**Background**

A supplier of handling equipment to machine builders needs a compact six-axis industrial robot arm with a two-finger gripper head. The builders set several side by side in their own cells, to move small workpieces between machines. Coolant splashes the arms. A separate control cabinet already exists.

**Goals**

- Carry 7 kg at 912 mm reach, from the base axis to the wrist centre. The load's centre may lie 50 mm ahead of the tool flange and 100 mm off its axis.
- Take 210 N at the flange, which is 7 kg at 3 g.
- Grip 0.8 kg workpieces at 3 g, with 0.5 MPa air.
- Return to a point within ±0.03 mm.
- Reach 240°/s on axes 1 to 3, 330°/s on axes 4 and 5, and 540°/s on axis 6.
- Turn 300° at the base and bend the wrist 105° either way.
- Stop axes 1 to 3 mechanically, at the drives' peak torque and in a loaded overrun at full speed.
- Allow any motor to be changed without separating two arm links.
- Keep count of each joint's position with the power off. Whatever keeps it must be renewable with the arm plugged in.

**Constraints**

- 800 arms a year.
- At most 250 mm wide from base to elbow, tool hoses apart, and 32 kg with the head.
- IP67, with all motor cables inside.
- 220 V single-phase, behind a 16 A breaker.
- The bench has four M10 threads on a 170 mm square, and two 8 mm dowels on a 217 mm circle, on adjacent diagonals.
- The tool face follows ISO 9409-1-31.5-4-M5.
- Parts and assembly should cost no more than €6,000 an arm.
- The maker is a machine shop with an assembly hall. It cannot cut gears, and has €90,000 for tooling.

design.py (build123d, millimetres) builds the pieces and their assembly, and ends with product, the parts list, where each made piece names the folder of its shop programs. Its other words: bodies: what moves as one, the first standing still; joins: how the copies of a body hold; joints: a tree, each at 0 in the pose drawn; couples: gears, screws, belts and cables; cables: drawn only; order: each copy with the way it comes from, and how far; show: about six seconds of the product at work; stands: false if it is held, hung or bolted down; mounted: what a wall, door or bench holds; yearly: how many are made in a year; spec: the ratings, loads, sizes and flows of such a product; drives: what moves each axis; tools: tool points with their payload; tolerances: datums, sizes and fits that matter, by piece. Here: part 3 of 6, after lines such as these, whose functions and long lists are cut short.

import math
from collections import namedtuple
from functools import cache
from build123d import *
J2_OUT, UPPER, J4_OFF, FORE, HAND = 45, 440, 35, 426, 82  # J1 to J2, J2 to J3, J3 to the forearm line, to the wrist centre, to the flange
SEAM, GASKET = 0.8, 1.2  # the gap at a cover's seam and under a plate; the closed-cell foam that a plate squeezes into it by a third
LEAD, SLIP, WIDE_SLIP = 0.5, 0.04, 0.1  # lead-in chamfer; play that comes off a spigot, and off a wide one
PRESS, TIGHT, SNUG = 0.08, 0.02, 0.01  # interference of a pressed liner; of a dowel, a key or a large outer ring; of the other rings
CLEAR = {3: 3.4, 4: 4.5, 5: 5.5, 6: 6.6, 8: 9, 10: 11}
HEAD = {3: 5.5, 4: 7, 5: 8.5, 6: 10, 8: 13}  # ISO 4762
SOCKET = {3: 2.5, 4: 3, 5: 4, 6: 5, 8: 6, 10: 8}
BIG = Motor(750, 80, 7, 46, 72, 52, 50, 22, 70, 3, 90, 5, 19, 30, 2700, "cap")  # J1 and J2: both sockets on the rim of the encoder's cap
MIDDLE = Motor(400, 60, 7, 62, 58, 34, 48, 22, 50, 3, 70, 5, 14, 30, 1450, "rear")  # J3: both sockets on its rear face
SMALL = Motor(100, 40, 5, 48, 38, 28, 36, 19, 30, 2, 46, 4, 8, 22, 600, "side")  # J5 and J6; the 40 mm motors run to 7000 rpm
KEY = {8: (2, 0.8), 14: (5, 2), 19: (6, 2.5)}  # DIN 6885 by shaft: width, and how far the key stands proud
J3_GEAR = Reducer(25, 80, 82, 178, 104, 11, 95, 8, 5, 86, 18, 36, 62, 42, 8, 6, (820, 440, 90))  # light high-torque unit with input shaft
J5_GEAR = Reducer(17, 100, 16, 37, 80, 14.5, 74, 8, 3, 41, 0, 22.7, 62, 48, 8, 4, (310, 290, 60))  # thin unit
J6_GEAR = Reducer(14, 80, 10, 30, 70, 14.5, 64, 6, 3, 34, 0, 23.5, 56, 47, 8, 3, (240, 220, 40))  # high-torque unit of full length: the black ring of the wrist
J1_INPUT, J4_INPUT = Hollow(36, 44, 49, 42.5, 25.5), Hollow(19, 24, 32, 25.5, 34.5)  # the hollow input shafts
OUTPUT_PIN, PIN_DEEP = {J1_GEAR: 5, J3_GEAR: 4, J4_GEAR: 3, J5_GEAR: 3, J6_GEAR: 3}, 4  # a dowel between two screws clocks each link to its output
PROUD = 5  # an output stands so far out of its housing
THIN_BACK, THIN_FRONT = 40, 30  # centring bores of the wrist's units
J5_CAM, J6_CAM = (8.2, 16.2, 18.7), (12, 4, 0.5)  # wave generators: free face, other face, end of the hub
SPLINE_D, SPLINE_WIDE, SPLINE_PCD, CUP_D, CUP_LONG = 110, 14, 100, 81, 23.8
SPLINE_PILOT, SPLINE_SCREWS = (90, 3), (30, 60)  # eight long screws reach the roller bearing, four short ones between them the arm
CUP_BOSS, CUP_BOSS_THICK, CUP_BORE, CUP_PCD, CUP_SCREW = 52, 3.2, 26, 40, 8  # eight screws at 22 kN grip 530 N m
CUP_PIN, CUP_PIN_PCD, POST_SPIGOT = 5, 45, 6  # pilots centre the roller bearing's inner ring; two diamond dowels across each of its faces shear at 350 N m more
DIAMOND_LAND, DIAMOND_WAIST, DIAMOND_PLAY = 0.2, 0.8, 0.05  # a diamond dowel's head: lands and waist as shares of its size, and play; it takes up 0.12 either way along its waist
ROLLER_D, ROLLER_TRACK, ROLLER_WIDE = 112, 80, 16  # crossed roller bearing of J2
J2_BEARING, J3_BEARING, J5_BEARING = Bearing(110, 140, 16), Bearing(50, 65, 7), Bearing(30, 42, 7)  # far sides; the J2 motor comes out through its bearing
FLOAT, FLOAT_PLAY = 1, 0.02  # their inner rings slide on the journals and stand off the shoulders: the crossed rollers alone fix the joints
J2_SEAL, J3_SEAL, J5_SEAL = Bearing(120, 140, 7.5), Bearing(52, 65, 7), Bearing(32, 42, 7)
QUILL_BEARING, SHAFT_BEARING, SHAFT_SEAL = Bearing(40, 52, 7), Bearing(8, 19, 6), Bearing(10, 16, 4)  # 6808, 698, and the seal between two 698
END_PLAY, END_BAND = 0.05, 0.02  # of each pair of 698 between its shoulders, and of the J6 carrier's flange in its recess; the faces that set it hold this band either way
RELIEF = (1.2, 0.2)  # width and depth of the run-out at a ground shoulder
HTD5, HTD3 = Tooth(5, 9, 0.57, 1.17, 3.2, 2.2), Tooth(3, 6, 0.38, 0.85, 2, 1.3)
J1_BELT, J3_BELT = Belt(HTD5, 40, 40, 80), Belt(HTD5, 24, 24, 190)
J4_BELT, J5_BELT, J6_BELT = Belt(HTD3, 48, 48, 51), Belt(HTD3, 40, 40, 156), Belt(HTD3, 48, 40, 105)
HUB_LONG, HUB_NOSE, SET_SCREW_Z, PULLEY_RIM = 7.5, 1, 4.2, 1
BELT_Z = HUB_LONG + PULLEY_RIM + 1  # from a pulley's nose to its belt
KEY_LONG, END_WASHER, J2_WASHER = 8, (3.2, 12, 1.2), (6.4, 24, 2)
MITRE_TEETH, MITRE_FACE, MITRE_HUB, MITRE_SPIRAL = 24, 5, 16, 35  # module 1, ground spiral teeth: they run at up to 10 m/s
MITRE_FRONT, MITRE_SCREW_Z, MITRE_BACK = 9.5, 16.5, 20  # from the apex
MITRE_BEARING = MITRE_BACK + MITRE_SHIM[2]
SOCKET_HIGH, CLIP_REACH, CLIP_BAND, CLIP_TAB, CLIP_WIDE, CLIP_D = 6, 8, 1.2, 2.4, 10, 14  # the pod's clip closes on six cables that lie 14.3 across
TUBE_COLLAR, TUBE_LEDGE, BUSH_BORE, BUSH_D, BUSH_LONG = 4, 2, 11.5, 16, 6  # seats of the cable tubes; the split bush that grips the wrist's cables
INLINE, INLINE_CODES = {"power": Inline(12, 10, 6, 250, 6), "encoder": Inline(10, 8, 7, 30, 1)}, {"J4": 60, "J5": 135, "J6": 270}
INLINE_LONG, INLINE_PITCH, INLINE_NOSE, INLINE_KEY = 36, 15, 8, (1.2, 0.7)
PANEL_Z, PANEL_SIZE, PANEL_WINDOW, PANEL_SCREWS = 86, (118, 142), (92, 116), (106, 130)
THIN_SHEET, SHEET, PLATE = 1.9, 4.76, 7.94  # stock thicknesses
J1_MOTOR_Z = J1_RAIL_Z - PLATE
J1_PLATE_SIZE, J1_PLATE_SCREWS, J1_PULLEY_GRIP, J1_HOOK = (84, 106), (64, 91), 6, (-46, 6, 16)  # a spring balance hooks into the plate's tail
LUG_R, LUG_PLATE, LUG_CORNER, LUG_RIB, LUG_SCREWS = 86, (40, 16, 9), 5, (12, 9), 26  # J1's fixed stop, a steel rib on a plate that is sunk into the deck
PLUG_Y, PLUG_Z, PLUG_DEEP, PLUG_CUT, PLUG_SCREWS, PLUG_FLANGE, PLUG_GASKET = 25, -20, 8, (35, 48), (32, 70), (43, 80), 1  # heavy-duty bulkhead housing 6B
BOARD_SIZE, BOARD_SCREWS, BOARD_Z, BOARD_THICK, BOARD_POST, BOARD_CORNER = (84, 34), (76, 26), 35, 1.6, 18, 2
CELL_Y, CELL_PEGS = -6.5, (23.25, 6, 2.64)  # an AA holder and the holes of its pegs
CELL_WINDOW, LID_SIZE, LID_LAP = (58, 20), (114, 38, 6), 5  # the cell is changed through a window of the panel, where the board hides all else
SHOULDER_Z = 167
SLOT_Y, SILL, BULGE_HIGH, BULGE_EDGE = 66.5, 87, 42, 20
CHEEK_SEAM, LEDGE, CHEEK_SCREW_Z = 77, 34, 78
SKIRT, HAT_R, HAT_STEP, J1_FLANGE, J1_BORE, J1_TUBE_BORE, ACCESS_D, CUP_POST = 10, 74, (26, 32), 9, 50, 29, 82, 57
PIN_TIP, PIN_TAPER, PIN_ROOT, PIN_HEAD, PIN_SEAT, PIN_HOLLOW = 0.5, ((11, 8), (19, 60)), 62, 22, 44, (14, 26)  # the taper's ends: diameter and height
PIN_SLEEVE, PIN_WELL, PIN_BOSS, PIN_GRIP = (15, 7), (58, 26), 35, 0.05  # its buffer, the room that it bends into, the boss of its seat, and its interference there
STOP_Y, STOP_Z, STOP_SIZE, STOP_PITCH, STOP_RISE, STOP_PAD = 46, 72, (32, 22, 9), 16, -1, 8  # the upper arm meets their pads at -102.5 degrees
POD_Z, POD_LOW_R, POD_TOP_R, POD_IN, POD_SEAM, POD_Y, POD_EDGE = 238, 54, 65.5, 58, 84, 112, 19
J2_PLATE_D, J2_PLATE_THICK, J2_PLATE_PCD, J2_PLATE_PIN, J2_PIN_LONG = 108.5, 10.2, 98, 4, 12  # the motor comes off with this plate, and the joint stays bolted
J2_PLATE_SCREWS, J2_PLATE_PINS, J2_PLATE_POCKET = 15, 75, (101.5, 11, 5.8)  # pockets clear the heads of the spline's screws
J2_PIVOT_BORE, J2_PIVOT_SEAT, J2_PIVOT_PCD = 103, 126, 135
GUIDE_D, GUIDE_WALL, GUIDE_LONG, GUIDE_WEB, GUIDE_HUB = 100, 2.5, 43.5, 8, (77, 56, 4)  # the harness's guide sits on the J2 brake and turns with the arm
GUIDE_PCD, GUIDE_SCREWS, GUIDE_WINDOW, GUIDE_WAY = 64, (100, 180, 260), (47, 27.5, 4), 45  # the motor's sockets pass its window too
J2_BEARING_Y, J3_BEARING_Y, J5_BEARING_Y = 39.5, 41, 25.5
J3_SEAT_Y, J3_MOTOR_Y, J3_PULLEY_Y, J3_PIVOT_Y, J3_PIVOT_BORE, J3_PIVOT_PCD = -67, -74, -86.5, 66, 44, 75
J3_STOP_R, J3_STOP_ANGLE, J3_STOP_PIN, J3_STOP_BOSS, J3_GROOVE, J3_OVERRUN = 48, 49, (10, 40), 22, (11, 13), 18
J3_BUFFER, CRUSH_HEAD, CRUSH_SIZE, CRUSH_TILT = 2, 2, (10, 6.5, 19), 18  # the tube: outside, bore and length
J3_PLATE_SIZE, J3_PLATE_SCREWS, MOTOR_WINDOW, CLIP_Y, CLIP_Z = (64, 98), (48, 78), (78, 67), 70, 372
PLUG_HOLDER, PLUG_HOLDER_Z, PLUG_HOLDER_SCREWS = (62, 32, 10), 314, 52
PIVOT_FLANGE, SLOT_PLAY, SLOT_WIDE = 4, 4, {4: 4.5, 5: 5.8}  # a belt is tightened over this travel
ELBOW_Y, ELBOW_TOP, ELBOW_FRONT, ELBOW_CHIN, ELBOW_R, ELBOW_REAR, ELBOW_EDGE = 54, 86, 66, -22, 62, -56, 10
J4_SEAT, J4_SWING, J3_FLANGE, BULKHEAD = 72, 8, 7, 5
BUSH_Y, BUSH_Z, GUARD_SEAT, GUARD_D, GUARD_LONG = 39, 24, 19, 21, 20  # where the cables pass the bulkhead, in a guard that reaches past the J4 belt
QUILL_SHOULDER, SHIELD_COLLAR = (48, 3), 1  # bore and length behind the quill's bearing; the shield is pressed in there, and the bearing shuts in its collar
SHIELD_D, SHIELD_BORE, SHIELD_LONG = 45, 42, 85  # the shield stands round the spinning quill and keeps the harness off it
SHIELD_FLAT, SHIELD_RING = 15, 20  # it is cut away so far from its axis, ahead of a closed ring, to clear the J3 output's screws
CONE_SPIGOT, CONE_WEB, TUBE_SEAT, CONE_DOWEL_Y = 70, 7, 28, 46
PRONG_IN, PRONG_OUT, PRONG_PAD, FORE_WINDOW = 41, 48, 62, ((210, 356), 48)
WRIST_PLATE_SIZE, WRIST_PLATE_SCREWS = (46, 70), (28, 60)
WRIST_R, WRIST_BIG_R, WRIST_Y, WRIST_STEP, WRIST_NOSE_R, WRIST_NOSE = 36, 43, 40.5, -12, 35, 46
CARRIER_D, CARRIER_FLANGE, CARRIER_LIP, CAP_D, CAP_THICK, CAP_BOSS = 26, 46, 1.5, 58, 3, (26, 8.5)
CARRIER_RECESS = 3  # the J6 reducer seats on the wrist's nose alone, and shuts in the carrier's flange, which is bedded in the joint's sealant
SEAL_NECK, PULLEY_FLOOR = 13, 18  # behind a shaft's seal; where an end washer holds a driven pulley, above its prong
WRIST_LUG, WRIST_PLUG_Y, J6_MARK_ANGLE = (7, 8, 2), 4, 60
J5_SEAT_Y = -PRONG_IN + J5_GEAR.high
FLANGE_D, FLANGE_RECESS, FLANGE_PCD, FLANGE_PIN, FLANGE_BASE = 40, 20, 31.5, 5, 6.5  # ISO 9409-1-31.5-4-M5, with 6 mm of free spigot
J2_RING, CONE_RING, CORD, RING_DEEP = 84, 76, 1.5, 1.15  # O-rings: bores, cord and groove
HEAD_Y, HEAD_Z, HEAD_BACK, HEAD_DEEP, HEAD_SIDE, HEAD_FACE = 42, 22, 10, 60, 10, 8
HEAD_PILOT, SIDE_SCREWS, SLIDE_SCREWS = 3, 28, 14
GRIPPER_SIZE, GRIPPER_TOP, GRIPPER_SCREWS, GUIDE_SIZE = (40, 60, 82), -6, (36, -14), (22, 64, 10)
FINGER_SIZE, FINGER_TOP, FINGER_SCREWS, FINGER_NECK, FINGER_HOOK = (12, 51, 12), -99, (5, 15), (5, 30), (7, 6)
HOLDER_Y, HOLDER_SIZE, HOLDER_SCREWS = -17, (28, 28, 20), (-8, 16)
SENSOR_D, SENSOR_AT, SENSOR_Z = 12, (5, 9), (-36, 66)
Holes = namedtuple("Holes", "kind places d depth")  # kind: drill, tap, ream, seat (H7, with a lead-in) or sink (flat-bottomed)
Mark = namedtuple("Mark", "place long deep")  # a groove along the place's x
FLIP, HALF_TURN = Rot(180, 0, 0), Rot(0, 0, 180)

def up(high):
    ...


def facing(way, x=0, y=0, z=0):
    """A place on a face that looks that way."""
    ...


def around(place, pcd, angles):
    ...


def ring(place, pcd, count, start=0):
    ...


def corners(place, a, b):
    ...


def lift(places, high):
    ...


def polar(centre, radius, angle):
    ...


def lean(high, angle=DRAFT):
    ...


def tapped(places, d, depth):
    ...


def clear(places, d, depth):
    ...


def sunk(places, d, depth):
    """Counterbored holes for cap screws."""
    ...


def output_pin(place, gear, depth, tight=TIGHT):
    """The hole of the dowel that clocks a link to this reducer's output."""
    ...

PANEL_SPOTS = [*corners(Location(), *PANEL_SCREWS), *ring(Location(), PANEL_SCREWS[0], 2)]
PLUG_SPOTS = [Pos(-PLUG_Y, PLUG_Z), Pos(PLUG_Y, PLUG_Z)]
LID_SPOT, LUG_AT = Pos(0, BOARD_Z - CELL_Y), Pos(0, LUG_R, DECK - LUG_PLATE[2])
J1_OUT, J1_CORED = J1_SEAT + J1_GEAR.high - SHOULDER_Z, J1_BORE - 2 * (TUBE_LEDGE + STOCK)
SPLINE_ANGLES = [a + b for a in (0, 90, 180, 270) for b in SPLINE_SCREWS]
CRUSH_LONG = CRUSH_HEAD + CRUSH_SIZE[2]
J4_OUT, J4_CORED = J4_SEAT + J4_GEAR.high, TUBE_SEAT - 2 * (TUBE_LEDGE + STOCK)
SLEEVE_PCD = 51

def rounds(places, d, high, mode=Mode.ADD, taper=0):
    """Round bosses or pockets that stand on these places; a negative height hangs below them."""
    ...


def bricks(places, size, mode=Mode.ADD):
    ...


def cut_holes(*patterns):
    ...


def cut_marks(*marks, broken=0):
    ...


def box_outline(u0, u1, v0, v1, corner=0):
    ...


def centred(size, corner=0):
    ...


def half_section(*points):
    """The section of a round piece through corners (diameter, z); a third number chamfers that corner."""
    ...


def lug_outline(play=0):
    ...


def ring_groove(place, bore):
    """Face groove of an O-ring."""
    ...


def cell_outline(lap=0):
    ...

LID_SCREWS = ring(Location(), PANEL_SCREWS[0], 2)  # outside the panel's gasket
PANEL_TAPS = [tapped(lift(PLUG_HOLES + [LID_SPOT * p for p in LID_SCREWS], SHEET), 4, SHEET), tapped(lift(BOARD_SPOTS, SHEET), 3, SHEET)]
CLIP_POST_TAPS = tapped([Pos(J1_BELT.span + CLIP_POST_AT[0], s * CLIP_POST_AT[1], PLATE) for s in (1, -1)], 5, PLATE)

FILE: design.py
def make_panel():
    with BuildPart() as panel:
        with BuildSketch():
            RectangleRounded(*PANEL_SIZE, 5)
            with Locations(*PANEL_SPOTS):
                Circle(CLEAR[4] / 2, mode=Mode.SUBTRACT)
            with Locations(*PLUG_SPOTS):
                RectangleRounded(*PLUG_CUT, 2, mode=Mode.SUBTRACT)
            add(LID_SPOT * cell_outline(), mode=Mode.SUBTRACT)
        extrude(amount=SHEET)
        cut_holes(*PANEL_TAPS)
    return panel.part


def motor_taps(motor, thick):
    return tapped(ring(Pos(0, 0, thick), motor.pcd, 4, 45), motor.screw, thick)


def motor_plate(outline, thick, motor, slots, screw, way=0, taps=()):
    """The motor stands at the origin; the slots let its belt be tightened."""
    with BuildPart() as plate:
        with BuildSketch():
            add(outline)
            Circle(motor.pilot / 2 + 0.1, mode=Mode.SUBTRACT)
            with Locations(*slots):
                SlotCenterToCenter(SLOT_PLAY, SLOT_WIDE[screw], rotation=way, mode=Mode.SUBTRACT)
        extrude(amount=thick)
        cut_holes(motor_taps(motor, thick), *taps)
    return plate.part


def make_j1_motor_plate():
    hook, eye, ear = J1_HOOK
    with BuildSketch() as outline:
        add(centred(J1_PLATE_SIZE, 4))
        for x, y in ((hook, 0), *(tuple(p.position)[:2] for p in CLIP_POST_TAPS.places)):  # the tail, and an ear for each clip's post
            with Locations((x - math.copysign(ear / 2, x), y)):
                SlotCenterToCenter(ear, ear)
        with Locations((hook, 0)):
            Circle(eye / 2, mode=Mode.SUBTRACT)
    return motor_plate(outline.sketch, PLATE, BIG, corners(Location(), *J1_PLATE_SCREWS), 5, taps=[CLIP_POST_TAPS])


def make_j3_motor_plate():
    return motor_plate(centred(J3_PLATE_SIZE, 8), PLATE, MIDDLE, corners(Location(), *J3_PLATE_SCREWS), 5, 90)


def make_wrist_motor_plate():
    return motor_plate(centred(WRIST_PLATE_SIZE, 4), SHEET, SMALL, corners(Location(), *WRIST_PLATE_SCREWS), 4)


def make_battery_board():
    with BuildPart() as board:
        with BuildSketch():
            RectangleRounded(*BOARD_SIZE, BOARD_CORNER)
            with Locations(*corners(Location(), *BOARD_SCREWS)):
                Circle(1.6, mode=Mode.SUBTRACT)
            with Locations(*[Pos(s * CELL_PEGS[0], CELL_Y - s * CELL_PEGS[1]) for s in (1, -1)]):
                Circle(CELL_PEGS[2] / 2, mode=Mode.SUBTRACT)
        extrude(amount=BOARD_THICK)
    return board.part


# ---------------------------------------------------------------- turned pieces
# outside and bore run from the low end to the high end, as corners (diameter, z) with a chamfer as a third number
Turned = namedtuple("Turned", "outside bore holes")


def pitch_d(wheel):
    """Of a pulley, or of a belt's driven pulley."""
    return wheel.teeth * wheel.tooth.pitch / math.pi


def tip_d(wheel):
    return round(pitch_d(wheel) - 2 * wheel.tooth.line, 2)


def rim_d(wheel):
    return round(pitch_d(wheel) + 2 * wheel.tooth.back + 0.6, 1)


def grooves(wheel, z, long):
    """The grooves of a toothed pulley."""
    tooth = wheel.tooth
    with BuildSketch(Plane.XY.offset(z)) as gaps:
        with PolarLocations(tip_d(wheel) / 2 - tooth.deep + tooth.groove, wheel.teeth, 180 / wheel.teeth):
            SlotCenterToCenter(tooth.groove, tooth.groove)
    extrude(gaps.sketch, amount=long, mode=Mode.SUBTRACT)


def turn_part(piece):
    revolve(half_section(*piece.outside, *reversed(piece.bore)), Axis.Z)
    cut_holes(*piece.holes)


def turned(piece):
    with BuildPart() as part:
        turn_part(piece)
    return part.part


def tube(low, high, bore, wall, collar, press):
    """A liner for the cables in a hollow reducer: its collar is pressed in up to z = 0, and the reducer's output shuts it in."""
    tight, neck, under = collar + press, collar - 2 * TUBE_LEDGE - 0.5, 0.1 - TUBE_COLLAR
    return Turned([(bore + 2 * wall, low, 0.3), (bore + 2 * wall, under), (tight, under), (tight, 0, LEAD), (neck, 0), (neck, high, 0.3)], [(bore, low, 0.4 * wall), (bore, high, 1.5)], [])


def pivot(bearing, seal, seat_d, pilot, bearing_z, bore, pcd, mouth):
    """A hollow stub axle: flange, pilot, land of the seal, and a journal that slides in its bearing."""
    fit, journal, step = seat_d - WIDE_SLIP, bearing.bore - FLOAT_PLAY, bearing_z + bearing.wide + FLOAT
    return Turned([(journal, bearing_z, LEAD), (journal, step), (seal.bore, step, LEAD), (seal.bore, -pilot), (fit, -pilot, LEAD), (fit, 0),
                   (pcd + HEAD[4], 0), (pcd + HEAD[4], PIVOT_FLANGE, 0.3)],
                  [(bore, bearing_z, 1), (bore, -pilot - 4), (mouth, PIVOT_FLANGE)], [clear(ring(Pos(0, 0, PIVOT_FLANGE), pcd, 6), 4, PIVOT_FLANGE)])


def seal_floor(span):
    return span[0] + SHAFT_BEARING.wide + SHAFT_SEAL.wide + 0.5


def collar_ends(span):
    return span[0] + SHAFT_BEARING.wide, span[1] - SHAFT_BEARING.wide


def seat_floors(span):
    """They lie closer than the collar's ends, so that the end screws load no ball."""
    a, b = collar_ends(span)
    return a, b - END_PLAY


def twin_seats(low, high, sealed=True):
    """A bore with a seat for a 698 bearing at each end; where the shaft leaves the grease, a lip seal sits behind the inner one."""
    od, (a, b), floor = SHAFT_BEARING.od - SNUG, seat_floors((low, high)), seal_floor((low, high))
    neck = [(SHAFT_SEAL.od, floor), (SEAL_NECK, floor), (SEAL_NECK, b)] if sealed else [(SHAFT_SEAL.od, b)]
    return [(od, low, 0.3), (od, a), (SHAFT_SEAL.od, a), *neck, (od, b), (od, high, 0.3)]


def shaft(low, high, bearings, thread=(), sealed=True):
    """A shaft of 8 k5 with a collar between its bearings, and threads for end screws. Under a seal the collar is hardened, and is plunge-ground with the journals."""
    d, (a, b), (wide, deep) = SHAFT_BEARING.bore + SNUG / 2, collar_ends(bearings), RELIEF
    below, above = ([(d, z + s * wide), (d - 2 * deep, z + s * wide), (d - 2 * deep, z)] if sealed else [(d, z)] for z, s in ((a, -1), (b, 1)))
    return Turned([(d, low, LEAD), *below, (SHAFT_SEAL.bore, a, 0.3), (SHAFT_SEAL.bore, b), *reversed(above), (d, high, LEAD)], [(0, low), (0, high)], [tapped([p], 3, 8) for p in thread])


J1_TEETH_LONG, QUILL_TEETH_LONG, WRIST_TEETH_LONG = HTD5.wide + 2, HTD3.wide + 3, HTD3.wide + 2
J1_PULLEY_HIGH = J1_TEETH_LONG + 2
INPUT_PULLEY = Turned([(tip_d(J1_BELT), 0, 0.3), (tip_d(J1_BELT), J1_TEETH_LONG), (rim_d(J1_BELT), J1_TEETH_LONG), (rim_d(J1_BELT), J1_PULLEY_HIGH, 0.3)],
                      [(J1_INPUT.bore, 0, 0.3), (J1_INPUT.bore, J1_PULLEY_GRIP), (J1_INPUT.end, J1_PULLEY_GRIP), (J1_INPUT.end, J1_PULLEY_HIGH, LEAD)],
                      [clear(ring(facing("-Z"), J1_INPUT.pcd, 6), 3, J1_PULLEY_GRIP)])
J1_TUBE = tube(J1_MOTOR_Z - 3 - SHOULDER_Z - J1_OUT - TUBE_COLLAR, J1_FLANGE - TUBE_COLLAR + 2, J1_TUBE_BORE, 2, J1_BORE, PRESS)
J4_TUBE = tube(ELBOW_REAR - 24 - J4_OUT - TUBE_COLLAR, CONE_WEB - TUBE_COLLAR + 2, BUSH_D, 1, TUBE_SEAT, PRESS / 2)  # metal, so that it stays clear of the spinning quill
J4_GUARD = Turned([(GUARD_SEAT + PRESS, -BULKHEAD, LEAD), (GUARD_SEAT + PRESS, 0), (GUARD_D, 0), (GUARD_D, GUARD_LONG, 0.3)],
                  [(BUSH_D, -BULKHEAD, LEAD), (BUSH_D, GUARD_LONG, LEAD)], [])
SHIELD_FIT, SHIELD_RIM = QUILL_SHOULDER[0] + PRESS / 2, QUILL_BEARING.od - 0.5
SHIELD = Turned([(SHIELD_D, -SHIELD_LONG, LEAD), (SHIELD_D, -QUILL_SHOULDER[1] - LEAD), (SHIELD_FIT, -QUILL_SHOULDER[1] - LEAD, LEAD), (SHIELD_FIT, 0), (SHIELD_RIM, 0), (SHIELD_RIM, SHIELD_COLLAR, 0.3)],
                [(SHIELD_BORE, -SHIELD_LONG, 0.3), (SHIELD_BORE, SHIELD_COLLAR, 1.5)], [])
PIN_TOP = PIN_ROOT + PIN_SEAT
STOP_PIN = Turned([(PIN_TAPER[0][0], PIN_TIP, LEAD), *PIN_TAPER, (PIN_HEAD + PIN_GRIP, PIN_ROOT), (PIN_HEAD + PIN_GRIP, PIN_TOP, LEAD)],
                  [(0, PIN_TIP), (0, PIN_TOP - PIN_HOLLOW[1]), (PIN_HOLLOW[0], PIN_TOP - PIN_HOLLOW[1]), (PIN_HOLLOW[0], PIN_TOP, 0.3)],
                  [tapped([facing("-Z", z=PIN_TIP)], 5, 7)])  # the thread draws it out
CRUSH_D = J3_GROOVE[1] - 2 * WIDE_SLIP
CRUSH_TUBE = Turned([(CRUSH_D, 0), (CRUSH_D, CRUSH_HEAD, 0.3), (CRUSH_SIZE[0], CRUSH_HEAD), (CRUSH_SIZE[0], CRUSH_LONG, LEAD)],
                    [(0, 0), (0, CRUSH_HEAD), (CRUSH_SIZE[1], CRUSH_HEAD), (CRUSH_SIZE[1], CRUSH_LONG)], [])
J2_PIVOT = pivot(J2_BEARING, J2_SEAL, J2_PIVOT_SEAT, CHEEK_SEAM - SLOT_Y, J2_BEARING_Y - CHEEK_SEAM, J2_PIVOT_BORE, J2_PIVOT_PCD, 118)
J3_PIVOT = pivot(J3_BEARING, J3_SEAL, J3_BEARING.od + 1, J3_PIVOT_Y - POD_IN, J3_BEARING_Y - J3_PIVOT_Y, J3_PIVOT_BORE, J3_PIVOT_PCD, 60)
GUIDE_SEAT = BIG.brake_d + 0.2
J2_GUIDE = Turned([(GUIDE_D, -GUIDE_LONG, LEAD), (GUIDE_D, 0, LEAD), (GUIDE_HUB[0], 0), (GUIDE_HUB[0], GUIDE_HUB[2], 0.3)],
                  [(GUIDE_D - 2 * GUIDE_WALL, -GUIDE_LONG, 1), (GUIDE_D - 2 * GUIDE_WALL, -GUIDE_WEB), (GUIDE_SEAT, -GUIDE_WEB, LEAD), (GUIDE_SEAT, 0), (GUIDE_HUB[1], 0), (GUIDE_HUB[1], GUIDE_HUB[2], 0.3)],
                  [clear(around(up(GUIDE_HUB[2]), GUIDE_PCD, GUIDE_SCREWS), 3, GUIDE_HUB[2])])
CLAMP_LOW, CLAMP_D, CLAMP_FLANGE = -CUP_BOSS_THICK - ROLLER_WIDE / 2, 61, 4  # it bears on the cup's boss only, and falls away from the diaphragm
CUP_CLAMP = Turned([(CUP_BORE - SLIP, CLAMP_LOW, 1), (CUP_BORE - SLIP, 0), (CUP_BOSS, 0), (CLAMP_D, 1), (CLAMP_D, CLAMP_FLANGE, 0.3)], [(14, CLAMP_LOW, 0.3), (14, CLAMP_FLANGE, 0.3)],
                   [clear(ring(up(CLAMP_FLANGE), CUP_PCD, 8), CUP_SCREW, CLAMP_FLANGE), Holes("ream", ring(up(CLAMP_FLANGE), CUP_PIN_PCD, 2, 112.5), CUP_PIN - TIGHT, CLAMP_FLANGE)])
J2_PLATE_TOP = Pos(0, 0, J2_PLATE_THICK)
J2_PLATE = Turned([(J2_PLATE_D, 0, LEAD), (J2_PLATE_D, J2_PLATE_THICK, LEAD)], [(BIG.pilot, 0, LEAD), (BIG.pilot, J2_PLATE_THICK, LEAD)],
                  [clear(ring(J2_PLATE_TOP, J2_PLATE_PCD, 4, J2_PLATE_SCREWS), 5, J2_PLATE_THICK), tapped(ring(J2_PLATE_TOP, BIG.pcd, 4, 45), 5, 6.3),
                   Holes("ream", ring(J2_PLATE_TOP, J2_PLATE_PCD, 2, J2_PLATE_PINS), J2_PLATE_PIN - TIGHT, J2_PLATE_THICK),  # a round and a diamond dowel centre the motor on the spline
                   Holes("sink", ring(FLIP, J2_PLATE_POCKET[0], 12), *J2_PLATE_POCKET[1:])])
QUILL_BACK = J4_SEAT - J4_INPUT.out - ELBOW_REAR  # from the reducer's input end to the bulkhead's face
QUILL_TEETH_Z = QUILL_BACK + SMALL.spigot + BELT_Z
QUILL_GRIP, QUILL_BORE = 4, 32
QUILL = Turned([(37, -3, 0.3), (37, QUILL_BACK - 9), (QUILL_BEARING.bore + SNUG, QUILL_BACK - 9, LEAD), (QUILL_BEARING.bore + SNUG, QUILL_BACK), (43, QUILL_BACK), (43, QUILL_BACK + 2),
                (tip_d(J4_BELT), QUILL_BACK + 2, 0.3), (tip_d(J4_BELT), QUILL_TEETH_Z + QUILL_TEETH_LONG - 1, 0.3)],
               [(J4_INPUT.end, -3, LEAD), (J4_INPUT.end, 0), (J4_INPUT.bore, 0), (J4_INPUT.bore, QUILL_GRIP), (QUILL_BORE, QUILL_GRIP),
                (QUILL_BORE, QUILL_TEETH_Z + QUILL_TEETH_LONG - 1, LEAD)], [clear(ring(facing("-Z"), J4_INPUT.pcd, 6), 3, QUILL_GRIP)])
PRONG = PRONG_OUT - PRONG_IN
J5_SPAN = (-J5_SEAT_Y - PRONG_OUT + J5_CAM[2], CAP_BOSS[1])  # the far faces of the two bearings of each shaft
CROSS_SPAN, J6_SPAN = (MITRE_BEARING - PRONG_OUT, CAP_BOSS[1]), (MITRE_BEARING - WRIST_NOSE, J6_CAM[2])
CAP_HEAD = [(CAP_D, 0), (CAP_D, CAP_THICK, 0.3), (CAP_BOSS[0], CAP_THICK), (*CAP_BOSS, 0.3)]
J5_CAP = Turned([(THIN_FRONT - SLIP, J5_SPAN[0], LEAD), (THIN_FRONT - SLIP, 0), *CAP_HEAD], twin_seats(*J5_SPAN),
                [clear(ring(up(CAP_THICK), J5_GEAR.out_pcd, J5_GEAR.out_screws), 4, CAP_THICK), output_pin(up(CAP_THICK), J5_GEAR, CAP_THICK)])
JOURNAL_D, JOURNAL_Z = J5_BEARING.bore - FLOAT_PLAY, J5_BEARING_Y + J5_BEARING.wide + FLOAT - PRONG_OUT
SLEEVE = Turned([(JOURNAL_D, CROSS_SPAN[0], 1), (JOURNAL_D, JOURNAL_Z), (J5_SEAL.bore, JOURNAL_Z, 0.3), (J5_SEAL.bore, -PRONG), (J5_BEARING.od - SLIP, -PRONG, LEAD),
                 (J5_BEARING.od - SLIP, 0), *CAP_HEAD], twin_seats(*CROSS_SPAN), [clear(ring(up(CAP_THICK), SLEEVE_PCD, 6), 3, CAP_THICK)])
CARRIER_BACK = END_PLAY - CARRIER_RECESS
CARRIER = Turned([(CARRIER_D - SLIP, J6_SPAN[0], LEAD), (CARRIER_D - SLIP, CARRIER_BACK), (CARRIER_FLANGE, CARRIER_BACK, 0.3), (CARRIER_FLANGE, 0),
                  (THIN_BACK - SLIP, 0), (THIN_BACK - SLIP, CARRIER_LIP, 0.3)],
                 [*twin_seats(*J6_SPAN, False)[:-1], (SHAFT_BEARING.od - SNUG, CARRIER_LIP, 0.3)], [])
WRIST_TEETH_Z = CAP_THICK + BELT_Z - 1
PULLEY_END, PULLEY_BORE = WRIST_TEETH_Z + WRIST_TEETH_LONG, SHAFT_BEARING.bore + SNUG
WRIST_PULLEY = Turned([(SHAFT_BEARING.bore + 3, CAP_BOSS[1]), (SHAFT_BEARING.bore + 3, WRIST_TEETH_Z - 2), (rim_d(J5_BELT), WRIST_TEETH_Z - 2, 0.3), (rim_d(J5_BELT), WRIST_TEETH_Z),
                       (tip_d(J5_BELT), WRIST_TEETH_Z), (tip_d(J5_BELT), PULLEY_END, 0.3)],
                      [(PULLEY_BORE, CAP_BOSS[1], 0.3), (PULLEY_BORE, PULLEY_FLOOR), (END_WASHER[1] + 1, PULLEY_FLOOR), (END_WASHER[1] + 1, PULLEY_END, 0.3)], [])
J5_END, J6_END, OUTER_END = -J5_SEAT_Y - PRONG_OUT + J5_CAM[0], J6_CAM[0], PULLEY_FLOOR - 0.2  # the free faces of the wave generators; the shafts' ends in their pulleys
J5_SHAFT = shaft(J5_END + 0.2, OUTER_END, J5_SPAN, [facing("-Z", z=J5_END + 0.2), up(OUTER_END)])
CROSS_SHAFT = shaft(MITRE_FRONT - PRONG_OUT, OUTER_END, CROSS_SPAN, [up(OUTER_END)])
J6_SHAFT = shaft(MITRE_FRONT - WRIST_NOSE, J6_END - 0.2, J6_SPAN, [up(J6_END - 0.2)], False)
FLANGE_HIGH, FLANGE_TURN = HAND - WRIST_NOSE - J6_GEAR.high, 22.5
TOOL_FACE, FLANGE_STEP = up(FLANGE_HIGH), up(FLANGE_BASE) * Rot(0, 0, FLANGE_TURN)
TOOL_FLANGE = Turned([(THIN_FRONT - SLIP, -2, LEAD), (THIN_FRONT - SLIP, 0), (J6_GEAR.out_d, 0), (J6_GEAR.out_d, FLANGE_BASE, 0.3), (FLANGE_D, FLANGE_BASE), (FLANGE_D, FLANGE_HIGH, LEAD)],
                     [(0, -2), (0, FLANGE_HIGH - 6), (FLANGE_RECESS, FLANGE_HIGH - 6), (FLANGE_RECESS, FLANGE_HIGH, LEAD)],
                     [*sunk(ring(FLANGE_STEP, J6_GEAR.out_pcd, J6_GEAR.out_screws), 3, FLANGE_BASE), output_pin(FLANGE_STEP, J6_GEAR, FLANGE_BASE),
                      tapped(ring(TOOL_FACE, FLANGE_PCD, 4, 45), 5, 8), Holes("ream", around(TOOL_FACE, FLANGE_PCD, [90]), FLANGE_PIN, 7)])
FLANGE_MARK = Mark(up(FLANGE_BASE) * Rot(0, 0, J6_MARK_ANGLE) * Pos(J6_GEAR.out_d / 2 + 0.2, 0), 2, 4)


def key_places(piece):
    """The floors of a shaft's two keyways, each 1 mm from its end."""
    wide, proud = KEY[SHAFT_BEARING.bore]
    low, high = piece.outside[0][1] + 1 + KEY_LONG / 2, piece.outside[-1][1] - 1 - KEY_LONG / 2
    return [facing("+X", SHAFT_BEARING.bore / 2 + proud - wide, 0, z) * Rot(0, 0, 90) for z in (low, high)]


def keyed_shaft(piece):
    with BuildPart() as part:
        turn_part(piece)
        with BuildSketch(*[Plane(p) for p in key_places(piece)]):
            SlotOverall(KEY_LONG, KEY[SHAFT_BEARING.bore][0] - TIGHT)
        extrude(amount=2, mode=Mode.SUBTRACT)
    return part.part


def make_j1_input_pulley():
    with BuildPart() as pulley:
        turn_part(INPUT_PULLEY)
        grooves(J1_BELT, 0, J1_TEETH_LONG)
    return pulley.part


def make_j1_cable_tube():
    return turned(J1_TUBE)


def make_j1_stop_pin():
    return turned(STOP_PIN)


def guide_window():
    reach, half, corner = GUIDE_WINDOW
    with BuildSketch() as window:
        add(box_outline(-corner - 1, 2 * reach, -half, half))
        Circle(reach, mode=Mode.INTERSECT)
        fillet([v for v in window.vertices() if abs(v.Y) > 1], corner)
    return window.sketch


def make_j2_cable_guide():
    with BuildPart() as guide:
        turn_part(J2_GUIDE)
        extrude(up(-GUIDE_WEB) * guide_window(), amount=GUIDE_WEB + GUIDE_HUB[2], mode=Mode.SUBTRACT)
    return guide.part


def make_j2_pivot():
    return turned(J2_PIVOT)


def make_j2_cup_clamp():
    return turned(CUP_CLAMP)


def make_j2_motor_plate():
    with BuildPart() as plate:
        turn_part(J2_PLATE)
        revolve(ring_groove(facing("-Z"), J2_RING), Axis.Z, mode=Mode.SUBTRACT)
    return plate.part


def make_j3_pivot():
    return turned(J3_PIVOT)


def make_j3_crush_tube():
    return turned(CRUSH_TUBE)


def make_j4_quill():
    with BuildPart() as quill:
        turn_part(QUILL)
        grooves(J4_BELT, QUILL_TEETH_Z - 1, QUILL_TEETH_LONG)
    return quill.part


def make_j4_quill_shield():
    with BuildPart() as shield:
        turn_part(SHIELD)
        extrude(up(-SHIELD_LONG) * box_outline(SHIELD_FLAT, SHIELD_D, -SHIELD_D, SHIELD_D), amount=SHIELD_LONG - SHIELD_RING, mode=Mode.SUBTRACT)
    return shield.part


def make_j4_cable_tube():
    return turned(J4_TUBE)


def make_j4_cable_guard():
    return turned(J4_GUARD)


def make_wrist_pulley():
    with BuildPart() as pulley:
        turn_part(WRIST_PULLEY)
        grooves(J5_BELT, WRIST_TEETH_Z, WRIST_TEETH_LONG)
        keyway(SHAFT_BEARING.bore, CAP_BOSS[1], PULLEY_END)
    return pulley.part


def make_j5_input_cap():
    return turned(J5_CAP)


def make_j5_input_shaft():
    return keyed_shaft(J5_SHAFT)


def make_j5_sleeve():
    return turned(SLEEVE)


def make_j6_cross_shaft():
    return keyed_shaft(CROSS_SHAFT)


def make_j6_carrier():
    return turned(CARRIER)


def make_j6_input_shaft():
    return keyed_shaft(J6_SHAFT)


def make_tool_flange():
    with BuildPart() as flange:
        turn_part(TOOL_FLANGE)
        cut_marks(FLANGE_MARK)
    return flange.part


# ---------------------------------------------------------------- milled pieces: stops, lid, plug holder and the gripper head
Milled = namedtuple("Milled", "size holes")


def mill_block(piece):
    bricks([Location()], piece.size)
    cut_holes(*piece.holes)


def milled(piece):
    with BuildPart() as part:
        mill_block(piece)
    return part.part


STOP_BLOCK = Milled(STOP_SIZE, [clear(ring(Pos(0, -STOP_RISE, STOP_SIZE[2]), STOP_PITCH, 2), 5, STOP_SIZE[2])])
LUG_HOLES = sunk(ring(up(LUG_PLATE[2]), LUG_SCREWS, 2), 6, LUG_PLATE[2])
LID_HOLES = clear(lift(LID_SCREWS, LID_SIZE[2]), 4, LID_SIZE[2])
INLINE_SPOTS = {kind: [Pos(i * INLINE_PITCH, j * INLINE_PITCH / 2, PLUG_HOLDER[2]) for i in (-1, 0, 1)] for kind, j in zip(INLINE, (1, -1))}
HOLDER_FIXING = clear(ring(facing("+Y", 0, PLUG_HOLDER[1] / 2, PLUG_HOLDER[2] / 2), PLUG_HOLDER_SCREWS, 2), 4, PLUG_HOLDER[1])
INLINE_HOLDER = Milled(PLUG_HOLDER, [*(Holes("ream", spots, INLINE[kind].coupler, PLUG_HOLDER[2]) for kind, spots in INLINE_SPOTS.items()), HOLDER_FIXING])
SIDE_LONG, SIDE_Y = HEAD_DEEP - HEAD_BACK - HEAD_FACE, HEAD_Y - HEAD_SIDE / 2
HEAD_PLATE_AT, FRONT_PLATE_AT = facing("+X"), facing("+X", HEAD_DEEP - HEAD_FACE)

HEAD_PLATE = Milled((2 * HEAD_Y, 2 * HEAD_Z, HEAD_BACK),
                    [*sunk(ring(Pos(0, 0, HEAD_BACK), FLANGE_PCD, 4, 45), 5, HEAD_BACK), clear(corners(Pos(0, 0, HEAD_BACK), 2 * SIDE_Y, SIDE_SCREWS), 4, HEAD_BACK),
                     Holes("ream", around(Pos(0, 0, HEAD_BACK), FLANGE_PCD, [90]), FLANGE_PIN - TIGHT, HEAD_BACK)])
SIDE_PLATE = Milled((SIDE_LONG, 2 * HEAD_Z, HEAD_SIDE),
                    [*(tapped(ring(facing(way, s * SIDE_LONG / 2, 0, HEAD_SIDE / 2), SIDE_SCREWS, 2), 4, 9.5) for way, s in (("+X", 1), ("-X", -1))),
                     tapped([facing("+Y", 0, HEAD_Z, HEAD_SIDE / 2)], 4, 7), *sunk(ring(facing("-Z"), SLIDE_SCREWS, 2, 90), 4, HEAD_SIDE)])
FRONT_PLATE = Milled((2 * HEAD_Y, 2 * HEAD_Z, HEAD_FACE),
                     [clear(corners(Pos(0, 0, HEAD_FACE), 2 * SIDE_Y, SIDE_SCREWS), 4, HEAD_FACE), *sunk(ring(Pos(0, GRIPPER_SCREWS[1], HEAD_FACE), GRIPPER_SCREWS[0], 2), 4, HEAD_FACE),
                      tapped(ring(Pos(HOLDER_Y + HOLDER_SCREWS[0], 0, HEAD_FACE), HOLDER_SCREWS[1], 2, 90), 4, HEAD_FACE)])
HOLDER = Milled(HOLDER_SIZE, [*sunk(ring(Pos(HOLDER_SCREWS[0], 0, HOLDER_SIZE[2]), HOLDER_SCREWS[1], 2, 90), 4, HOLDER_SIZE[2]),
                              tapped([Pos(SENSOR_AT[0], 0, HOLDER_SIZE[2])], 4, HOLDER_SIZE[2] - SENSOR_AT[1] - SENSOR_D / 2 + 1),
                              Holes("ream", [facing("+Y", SENSOR_AT[0], HOLDER_SIZE[1] / 2, SENSOR_AT[1])], SENSOR_D, HOLDER_SIZE[1])])
FINGER_HOLES = sunk([facing("+X", FINGER_SIZE[0], -z, FINGER_SIZE[2] / 2) for z in FINGER_SCREWS], 3, FINGER_SIZE[0])


def make_stop_block():
    return milled(STOP_BLOCK)


def make_j1_stop_lug():
    with BuildPart() as lug:
        extrude(lug_outline(), amount=LUG_PLATE[2])
        bricks([up(LUG_PLATE[2])], (LUG_RIB[0], LUG_PLATE[1], LUG_RIB[1]))
        cut_holes(*LUG_HOLES)
    return lug.part


def lid_outline():
    return centred(LID_SIZE, 4)


def make_battery_lid():
    with BuildPart() as lid:
        extrude(lid_outline(), amount=LID_SIZE[2])
        extrude(cell_outline(LID_LAP), amount=SEAM, mode=Mode.SUBTRACT)
        cut_holes(LID_HOLES)
    return lid.part


def make_plug_holder():
    return milled(INLINE_HOLDER)


def make_head_plate():
    with BuildPart() as plate:
        revolve(half_section((0, 0), (FLANGE_RECESS - SLIP, 0), (FLANGE_RECESS - SLIP, -HEAD_PILOT, LEAD), (0, -HEAD_PILOT)), Axis.Z)
        mill_block(HEAD_PLATE)
    return plate.part


def make_head_side_plate():
    return milled(SIDE_PLATE)


def make_head_front_plate():
    return milled(FRONT_PLATE)


def make_sensor_holder():
    return milled(HOLDER)


def finger_outline():
    (wide, long, _), (neck, neck_long), (hook, hook_high) = FINGER_SIZE, FINGER_NECK, FINGER_HOOK
    with BuildSketch() as outline:
        Polygon((0, 0), (0, neck_long - long), (wide - neck, neck_long - long), (wide - neck, hook_high - long), (wide - neck - hook, hook_high - long),
                (wide - neck - hook, -long), (wide, -long), (wide, 0), align=None)
        fillet([v for v in outline.vertices() if abs(v.X - wide + neck) < 0.01], 2.5)
    return outline.sketch


def make_finger():
    with BuildPart() as finger:
        extrude(finger_outline(), amount=FINGER_SIZE[2])
        cut_holes(*FINGER_HOLES)
    return finger.part


# ---------------------------------------------------------------- bought units
def hex_socket(place, flats, depth):
    with BuildSketch(Plane(place)) as hexagon:
        RegularPolygon(flats / 2, 6, major_radius=False)
    extrude(hexagon.sketch, amount=-depth, mode=Mode.SUBTRACT)


@cache
def make_screw(standard, d, long):
    with BuildPart() as screw:
        tip = [(d, -long, 0.1 * d), (0, -long)]
        if standard == "ISO4762":
            revolve(half_section((0, d), (HEAD[d], d, 0.08 * d), (HEAD[d], 0), (d, 0), *tip), Axis.Z)
            hex_socket(Pos(0, 0, d), SOCKET[d], 0.55 * d)
        elif standard == "ISO7380":
            revolve(half_section((0, 0.55 * d), (d, 0.55 * d), (1.6 * d, 0.33 * d), (1.9 * d, 0.08 * d), (1.9 * d, 0), (d, 0), *tip), Axis.Z)
            hex_socket(Pos(0, 0, 0.55 * d), SOCKET[d] - 0.5, 0.33 * d)
        else:
            revolve(half_section((0, 0), (d, 0), *tip), Axis.Z)
            hex_socket(Location(), d / 2, 0.39 * long)
    return screw.part


def revolved(*points):
    with BuildPart() as part:
        revolve(half_section(*points), Axis.Z)
    return part.part


def make_washer(bore, od, thick):
    return revolved((bore, 0), (od, 0), (od, thick), (bore, thick))


def make_nut(d, flats, high):
    with BuildPart() as nut:
        with BuildSketch():
            RegularPolygon(flats / 2, 6, major_radius=False)
            Circle(d / 2, mode=Mode.SUBTRACT)
        extrude(amount=high)
    return nut.part


def make_dowel(d, long):
    return revolved((0, 0), (d, 0, 0.1 * d), (d, long, 0.1 * d), (0, long))


def make_diamond_dowel(d, long, shank):
    """A round shank to press in, and a head that is relieved along x: it bears on two lands only."""
    head, land, waist = d - DIAMOND_PLAY, DIAMOND_LAND * d / 2, DIAMOND_WAIST * d / 2
    with BuildPart() as pin:
        revolve(half_section((0, 0), (d, 0, 0.1 * d), (d, shank), (head, shank), (head, long, 0.1 * d), (0, long)), Axis.Z)
        with BuildSketch(Plane.XY.offset(shank)):
            Circle(d)
            Polygon((waist, 0), (land, d / 2), (-land, d / 2), (-waist, 0), (-land, -d / 2), (land, -d / 2), align=None, mode=Mode.SUBTRACT)
        extrude(amount=long - shank, mode=Mode.SUBTRACT)
    return pin.part


def make_o_ring(bore):
    with BuildPart() as seal:
        Torus((bore + CORD) / 2, CORD / 2)
    return seal.part


def make_key():
    wide = KEY[SHAFT_BEARING.bore][0]
    with BuildPart() as key:
        with BuildSketch():
            SlotOverall(KEY_LONG, wide)
        extrude(amount=wide)
        chamfer(key.faces().filter_by(Axis.Z).edges(), 0.2)
    return key.part


def make_standoff(d, long, flats, stud):
    with BuildPart() as post:
        with BuildSketch():
            RegularPolygon(flats / 2, 6, major_radius=False)
        extrude(amount=long)
        rounds([Location()], d, -stud)
        rounds([Pos(0, 0, long)], d, -min(long - 1, 2.4 * d), Mode.SUBTRACT)
    return post.part


def raceway(bearing, gap=0):
    """The shoulders of the inner ring, and the groove between them in which the balls run."""
    bore, od, wide = bearing
    land, floor = (bore + share * (od - bore) + gap for share in (0.32, 0.22))
    return [(land, 0.3), (land, 0.3 * wide), (floor, 0.45 * wide), (floor, 0.55 * wide), (land, 0.7 * wide), (land, wide - 0.3)]


def make_inner_ring(bearing):
    bore, _, wide = bearing
    (land, _), *groove, _ = raceway(bearing)
    return revolved((bore, 0), (land, 0), *groove, (land, wide), (bore, wide))


def make_outer_ring(bearing):
    """With the balls and the seals as one ring"""
    bore, od, wide = bearing
    rim = od - 0.32 * (od - bore)
    return revolved((rim, 0.3), (rim, 0), (od, 0), (od, wide), (rim, wide), (rim, wide - 0.3), *reversed(raceway(bearing, 0.1)))


def make_seal(seal):
    """Its air side lies on z = 0."""
    bore, od, wide = seal
    s = min(1, (od - bore) / 10)
    return revolved((bore + 2.5 * s, 0), (od, 0, 0.4), (od, wide, 0.4), (od - 3 * s, wide), (od - 3 * s, 2 * s), (bore + 4.5 * s, 2 * s), (bore + 4.5 * s, wide - 0.4),
                    (bore + 3 * s, wide - 0.4), (bore, 0.72 * wide), (bore + 2.5 * s, 2 * s))


def keyway(bore, low, high):
    wide, proud = KEY[bore]
    bricks([Pos((bore / 2 + proud + 0.1) / 2, 0, low)], (bore / 2 + proud + 0.1, wide, high - low), Mode.SUBTRACT)


def sockets(motor):
    """The keyed socket for the windings, the earth and the brake, and the encoder's; or the two glands of flying leads."""
    middle = -motor.stator - motor.brake - motor.encoder / 2
    rim = facing("+X", motor.encoder_d / 2 + SOCKET_HIGH, 0, middle)
    return {"side": [facing("+X", motor.side / 2 + SOCKET_HIGH, 0, -0.7 * motor.stator), rim],
            "cap": [rim, Rot(0, 0, 2 * GUIDE_WAY) * rim],
            "rear": [facing("-Z", s * 10, 8, middle - motor.encoder / 2 - SOCKET_HIGH) for s in (1, -1)],
            "flying": [Rot(0, 0, -90) * up(s * 4) * rim for s in (1, -1)]}[motor.leads]


def motor_socket(place):
    bricks(lift([place], -SOCKET_HIGH - 2), (12, 11, SOCKET_HIGH + 2))
    bricks([place * Pos(0, 6, -SOCKET_HIGH - 2)], (3, 2, SOCKET_HIGH))  # the latch's catch


@cache
def make_stator(motor):
    ear_room = motor.side - math.sqrt(2) * (motor.pcd / 2 - HEAD[motor.screw] / 2 - 0.4)
    with BuildPart() as stator:
        with BuildSketch():
            RectangleRounded(motor.side, motor.side, motor.side / 10)
        extrude(amount=-motor.ear)
        with BuildSketch() as body:
            Rectangle(motor.side, motor.side)
            chamfer(body.vertices(), ear_room)
        extrude(amount=-motor.stator)
        rounds([Location()], motor.pilot - SLIP, motor.spigot)
        if motor.leads == "side":
            motor_socket(sockets(motor)[0])
        cut_holes(clear(ring(Location(), motor.pcd, 4, 45), motor.screw, motor.ear))
        rounds([Pos(0, 0, motor.spigot)], motor.shaft + 3.1, -motor.spigot - motor.stator, Mode.SUBTRACT)
        rounds([Pos(0, 0, -motor.ear - 3)], 0.55 * motor.side + 1, motor.ear + 6 - motor.stator, Mode.SUBTRACT)
    return stator.part


BRAKE_BACK = up(-BIG.stator - BIG.brake) * Rot(0, 0, GUIDE_WAY) * FLIP
BRAKE_THREADS = Holes("sink", around(BRAKE_BACK, GUIDE_PCD, GUIDE_SCREWS), 3, 8)


@cache
def make_brake(motor):
    low, bore = -motor.stator - motor.brake, motor.shaft + 3.1
    with BuildPart() as brake:
        revolve(half_section((bore, low), (motor.brake_d, low, 1), (motor.brake_d, -motor.stator), (bore, -motor.stator)), Axis.Z)
        if motor is BIG:
            cut_holes(BRAKE_THREADS)
    return brake.part


@cache
def make_encoder(motor):
    high = -motor.stator - motor.brake
    low, d = high - motor.encoder, motor.encoder_d
    with BuildPart() as encoder:
        revolve(half_section((0, low), (d, low, 2), (d, high), (d - 6, high), (d - 6, low + 8), (0, low + 8)), Axis.Z)
        if motor.leads == "flying":
            rounds(sockets(motor), 7, -SOCKET_HIGH - 2)
        else:
            for place in sockets(motor)[motor.leads == "side":]:
                motor_socket(place)
    return encoder.part


@cache
def make_rotor(motor):
    d, core, nose = motor.shaft, 0.55 * motor.side, motor.spigot + 1
    tail, (wide, proud) = -motor.stator - motor.brake - 4, KEY[d]
    with BuildPart() as rotor:
        revolve(half_section((0, tail), (d + 3, tail), (d + 3, 3.1 - motor.stator), (core, 3.1 - motor.stator), (core, -motor.ear - 3.1), (d + 3, -motor.ear - 3.1),
                             (d + 3, nose), (d, nose), (d, motor.reach, LEAD), (0, motor.reach)), Axis.Z)
        with BuildSketch(Plane.YZ):
            with Locations((0, (nose + motor.reach) / 2)):
                SlotOverall(motor.reach - nose - 3, wide, rotation=90)
        extrude(amount=d / 2 + proud)
        if motor is BIG:
            rounds([Pos(0, 0, motor.reach)], 6, -16, Mode.SUBTRACT)
    return rotor.part


def flange_holes(gear, z, start=0):
    return clear(ring(Pos(0, 0, z), gear.pcd, gear.screws, start), gear.screw, gear.flange)


def output_threads(gear, start=0):
    return Holes("sink", ring(Pos(0, 0, gear.high), gear.out_pcd, gear.out_screws, start), gear.out_screw, 1.5 * gear.out_screw + 2)


def input_threads(end):
    return Holes("sink", ring(facing("-Z", z=-end.out), end.pcd, 6), 3, 5)


def make_hollow_housing(gear, end):
    body, top = gear.body - SLIP, gear.high - PROUD
    with BuildPart() as housing:
        revolve(half_section((end.shaft + 0.1, -gear.depth), (body, -gear.depth, 0.8), (body, 0), (gear.od, 0), (gear.od, gear.flange), (body, gear.flange), (body, top, 0.8),
                             (gear.out_d + 0.1, top), (gear.out_d + 0.1, 2), (end.shaft + 0.1, 2)), Axis.Z)
        cut_holes(flange_holes(gear, gear.flange))
    return housing.part


def make_output(gear, bore, start=0):
    with BuildPart() as output:
        revolve(half_section((bore, 2.1), (gear.out_d - SLIP, 2.1), (gear.out_d - SLIP, gear.high, LEAD), (bore, gear.high)), Axis.Z)
        cut_holes(output_threads(gear, start), output_pin(up(gear.high) * Rot(0, 0, start), gear, PIN_DEEP + 0.5, 0))
    return output.part


def make_hollow_input(gear, end):
    with BuildPart() as hollow:
        revolve(half_section((end.bore, -end.out), (end.end - SLIP, -end.out, 0.3), (end.end - SLIP, -gear.depth - 0.1), (end.shaft, -gear.depth - 0.1),
                             (end.shaft, gear.high - 1, LEAD), (end.bore, gear.high - 1)), Axis.Z)
        cut_holes(input_threads(end))
    return hollow.part


def make_j3_housing():
    gear, top = J3_GEAR, J3_GEAR.high - PROUD
    with BuildPart() as housing:
        revolve(half_section((17.1, -gear.depth), (70, -gear.depth, 2), (70, -gear.flange), (gear.od, -gear.flange), (gear.od, 0), (gear.body - SLIP, 0), (gear.body - SLIP, top, 0.8),
                             (gear.out_d + 0.1, top), (gear.out_d + 0.1, 2), (17.1, 2)), Axis.Z)
        cut_holes(flange_holes(gear, 0, 22.5))
    return housing.part


def make_j3_input():
    d, (wide, proud), nose = MIDDLE.shaft, KEY[MIDDLE.shaft], J3_PULLEY_Y - J3_SEAT_Y
    with BuildPart() as stub:
        revolve(half_section((0, nose - 20), (d, nose - 20, LEAD), (d, nose), (d + 3, nose), (d + 3, 20), (0, 20)), Axis.Z)
        with BuildSketch(Plane.YZ):
            with Locations((0, nose - 10)):
                SlotOverall(18, wide, rotation=90)
        extrude(amount=d / 2 + proud)
    return stub.part


def make_thin_housing(gear, start):
    """The outer ring of a thin unit, with the flexspline that is fixed to it."""
    top = gear.high - 6.5
    with BuildPart() as housing:
        revolve(half_section((THIN_BACK, 0), (gear.od - SLIP, 0, LEAD), (gear.od - SLIP, gear.flange, 0.3), (gear.out_d + 0.1, gear.flange), (gear.out_d + 0.1, 2),
                             (gear.body + 2, 2), (gear.body + 2, top), (gear.body + 0.2, top), (gear.body + 0.2, 1.6), (THIN_BACK, 1.6)), Axis.Z)
        cut_holes(flange_holes(gear, gear.flange, start))
    return housing.part


def make_thin_output(gear, start=0):
    with BuildPart() as output:
        add(make_output(gear, THIN_FRONT, start))
        rounds([Location()], gear.body + 2.2, gear.high - 4.5, Mode.SUBTRACT)
    return output.part


def make_cam(gear, faces):
    """The wave generator of a thin unit."""
    free, other, hub = faces
    bore = SHAFT_BEARING.bore
    with BuildPart() as cam:
        revolve(half_section((bore, free), (gear.body, free), (gear.body, other), (bore + 3, other), (bore + 3, hub), (bore, hub)), Axis.Z)
        keyway(bore, min(free, hub), max(free, hub))
    return cam.part


SPLINE_THREADS = Holes("sink", ring(up(SPLINE_WIDE), J2_PLATE_PCD, 4, J2_PLATE_SCREWS), 5, SPLINE_WIDE - 2)
ROLLER_THREADS = Holes("sink", around(Pos(0, 0, ROLLER_WIDE), SPLINE_PCD, SPLINE_ANGLES), 5, ROLLER_WIDE - 1)
J2_HUB = (J2_PLATE_THICK + SPLINE_WIDE - BIG.reach - 0.2, J2_PLATE_THICK + SPLINE_WIDE - BIG.spigot - 1)


def make_circular_spline():
    pilot, long = SPLINE_PILOT
    with BuildPart() as spline:
        revolve(half_section((CUP_D + 0.4, -long), (pilot - TIGHT, -long, LEAD), (pilot - TIGHT, 0), (SPLINE_D, 0, LEAD), (SPLINE_D, SPLINE_WIDE, LEAD), (CUP_D + 0.4, SPLINE_WIDE)), Axis.Z)
        cut_holes(clear(ring(up(SPLINE_WIDE), SPLINE_PCD, 12), 5, SPLINE_WIDE), SPLINE_THREADS,
                  Holes("ream", ring(up(SPLINE_WIDE), J2_PLATE_PCD, 2, J2_PLATE_PINS), J2_PLATE_PIN, PIN_DEEP + 2))
    return spline.part


def make_flexspline():
    low, top, boss = -CUP_LONG, SPLINE_WIDE - 0.5, CUP_BOSS_THICK - CUP_LONG
    with BuildPart() as cup:
        revolve(half_section((CUP_BORE, low), (CUP_BOSS, low), (CUP_BOSS, low + 0.5), (CUP_D - 1, low + 0.5, 3.5), (CUP_D - 1, -1), (CUP_D, 0), (CUP_D, top), (CUP_D - 3, top),
                             (CUP_D - 3, low + 1.5, 3), (CUP_BOSS, low + 1.5), (CUP_BOSS, boss), (CUP_BORE, boss)), Axis.Z)
        cut_holes(clear(ring(up(boss), CUP_PCD, 8), CUP_SCREW, CUP_BOSS_THICK), Holes("ream", ring(up(boss), CUP_PIN_PCD, 2, 112.5), CUP_PIN, CUP_BOSS_THICK))
    return cup.part


def make_j2_cam():
    (low, high), d, top = J2_HUB, CUP_D - 3.2, SPLINE_WIDE - 0.5
    with BuildPart() as cam:
        revolve(half_section((BIG.shaft, low), (30, low), (30, 0), (d, 0, LEAD), (d, top), (d - 6, top), (d - 6, 7), (d - 16, 7), (d - 16, top), (30, top), (30, high), (BIG.shaft, high)), Axis.Z)
        keyway(BIG.shaft, low, high)
    return cam.part


def make_roller_inner():
    with BuildPart() as inner:
        revolve(half_section((CUP_BORE, 0), (ROLLER_TRACK, 0), (ROLLER_TRACK, ROLLER_WIDE), (CUP_BORE, ROLLER_WIDE)), Axis.Z)
        cut_holes(clear(ring(up(ROLLER_WIDE), CUP_PCD, 8), CUP_SCREW, ROLLER_WIDE), Holes("ream", ring(up(ROLLER_WIDE), CUP_PIN_PCD, 4, 22.5), CUP_PIN, ROLLER_WIDE))
    return inner.part


def make_roller_outer():
    with BuildPart() as outer:
        revolve(half_section((ROLLER_TRACK + 0.1, 1), (ROLLER_D, 1, LEAD), (ROLLER_D, ROLLER_WIDE, LEAD), (ROLLER_TRACK + 0.1, ROLLER_WIDE)), Axis.Z)
        cut_holes(ROLLER_THREADS)
    return outer.part


def set_screw_place(bore, z, long):
    """A set screw that bears on the key."""
    return facing("+X", bore / 2 + KEY[bore][1] + long, 0, z)


@cache
def make_pulley(pulley):
    bore, face, rim, tip = pulley.bore, HUB_LONG + PULLEY_RIM, rim_d(pulley), tip_d(pulley)
    end = face + pulley.tooth.wide + 2
    outer = [(tip, end), (rim, end), (rim, end + PULLEY_RIM), (bore, end + PULLEY_RIM)] if pulley.rims == 2 else [(tip, end, LEAD), (bore, end)]
    with BuildPart() as wheel:
        revolve(half_section((bore, 0), (bore + 3, 0), (bore + 3, HUB_NOSE), (pulley.hub, HUB_NOSE), (pulley.hub, HUB_LONG), (rim, HUB_LONG), (rim, face), (tip, face), *outer), Axis.Z)
        grooves(pulley, face, end - face)
        keyway(bore, 0, end + PULLEY_RIM)
        rounds([facing("+X", z=SET_SCREW_Z)], pulley.screw[0], pulley.hub, Mode.SUBTRACT)
    return wheel.part


def belt_radii(belt):
    """The pitch radii of the motor's pulley and of the other, and the angle at which the belt leaves them."""
    first, second = (teeth * belt.tooth.pitch / math.pi / 2 for teeth in (belt.driver, belt.teeth))
    return first, second, math.degrees(math.acos((first - second) / belt.span))


def belt_point(belt, along, out):
    """From the back of the motor's pulley over the top, and outside the pitch line."""
    first, second, leave = belt_radii(belt)
    wrap, run = first * math.radians(180 - leave), belt.span * math.sin(math.radians(leave))
    if along < wrap:
        return polar((0, 0), first + out, 180 - math.degrees(along / first))
    if along < wrap + run:
        return polar(polar((0, 0), first + out, leave), along - wrap, leave - 90)
    return polar((belt.span, 0), second + out, leave - math.degrees((along - wrap - run) / second))


def belt_length(belt):
    return 2 * belt.span + (belt.driver + belt.teeth) * belt.tooth.pitch // 2


def make_belt(belt):
    pitch, wide, line, back, groove, deep = belt.tooth
    first, second, leave = belt_radii(belt)
    tooth = [(-0.45 * groove, 0), (-0.22 * groove, 0.88 * deep), (0.22 * groove, 0.88 * deep), (0.45 * groove, 0)]
    top = [belt_point(belt, (k + 0.5) * pitch + u, -line - depth) for k in range(belt_length(belt) // pitch // 2) for u, depth in tooth]
    (a, b), (c, d) = polar((0, 0), first + back, leave), polar((belt.span, 0), second + back, leave)
    with BuildPart() as loop:
        with BuildSketch():
            with BuildLine():
                ThreePointArc((a, b), (-first - back, 0), (a, -b))
                Line((a, -b), (c, -d))
                ThreePointArc((c, -d), (belt.span + second + back, 0), (c, d))
                Line((c, d), (a, b))
            make_face()
            Polygon(*[(x, -y) for x, y in top], *reversed(top), align=None, mode=Mode.SUBTRACT)
        extrude(amount=wide)
    return loop.part


@cache
def make_mitre_gear(hand):
    """The apex of its pitch cone is the origin; its teeth wind to the right (1) or to the left (-1)."""
    cone, bore = MITRE_TEETH / math.sqrt(2), SHAFT_BEARING.bore
    inner, middle = 1 - MITRE_FACE / cone, 1 - MITRE_FACE / cone / 2

    def at(share, high):
        return share * (cone + high) * math.sqrt(2), share * (cone - high) / math.sqrt(2)

    gap = [(-1.25, -0.4), (0, -0.85), (1.2, -1.42), (1.2, 1.42), (0, 0.85), (-1.25, 0.4)]
    with BuildPart(mode=Mode.PRIVATE) as cutter:
        for share in (inner - 0.05, middle, 1.05):
            wind = hand * math.degrees(lean(math.sqrt(2) * math.log(share / middle), MITRE_SPIRAL))
            across_tooth = Plane((share * MITRE_TEETH / 2, 0, share * MITRE_TEETH / 2), x_dir=(1, 0, -1), z_dir=(1, 0, 1))
            with BuildSketch(Plane(Rot(0, 0, wind) * across_tooth.location)):
                Polygon(*[(share * high, share * across) for high, across in gap], align=None)
        loft()
    toe, heel = at(inner, -1.6), at(1, -2.2)
    with BuildPart() as gear:
        revolve(half_section((bore, toe[1]), toe, at(inner, 1), at(1, 1), heel, (MITRE_HUB, heel[1]), (MITRE_HUB, MITRE_BACK - LEAD), (bore + 3, MITRE_BACK - LEAD),
                             (bore + 3, MITRE_BACK), (bore, MITRE_BACK)), Axis.Z)
        with PolarLocations(0, MITRE_TEETH):
            add(cutter.part, mode=Mode.SUBTRACT)
        keyway(bore, 0, MITRE_BACK)
        rounds([facing("+X", z=MITRE_SCREW_Z)], 3, MITRE_HUB, Mode.SUBTRACT)
    return gear.part


def clip_eye(d):
    """The middle of a P-clip's loop, seen from its screw."""
    return Pos(d / 2 + CLIP_REACH, 0, d / 2 + CLIP_BAND) * Rot(-90, 0, 0)


def make_clip(d, screw):
    with BuildPart() as clip:
        with BuildSketch():
            add(box_outline(-CLIP_WIDE / 2, d / 2 + CLIP_REACH, -CLIP_WIDE / 2, CLIP_WIDE / 2, 3))
            Circle(CLEAR[screw] / 2, mode=Mode.SUBTRACT)
        extrude(amount=CLIP_TAB)
        with Locations(clip_eye(d)):
            Cylinder(d / 2 + CLIP_BAND, CLIP_WIDE - 2)
            Cylinder(d / 2, CLIP_WIDE, mode=Mode.SUBTRACT)
    return clip.part
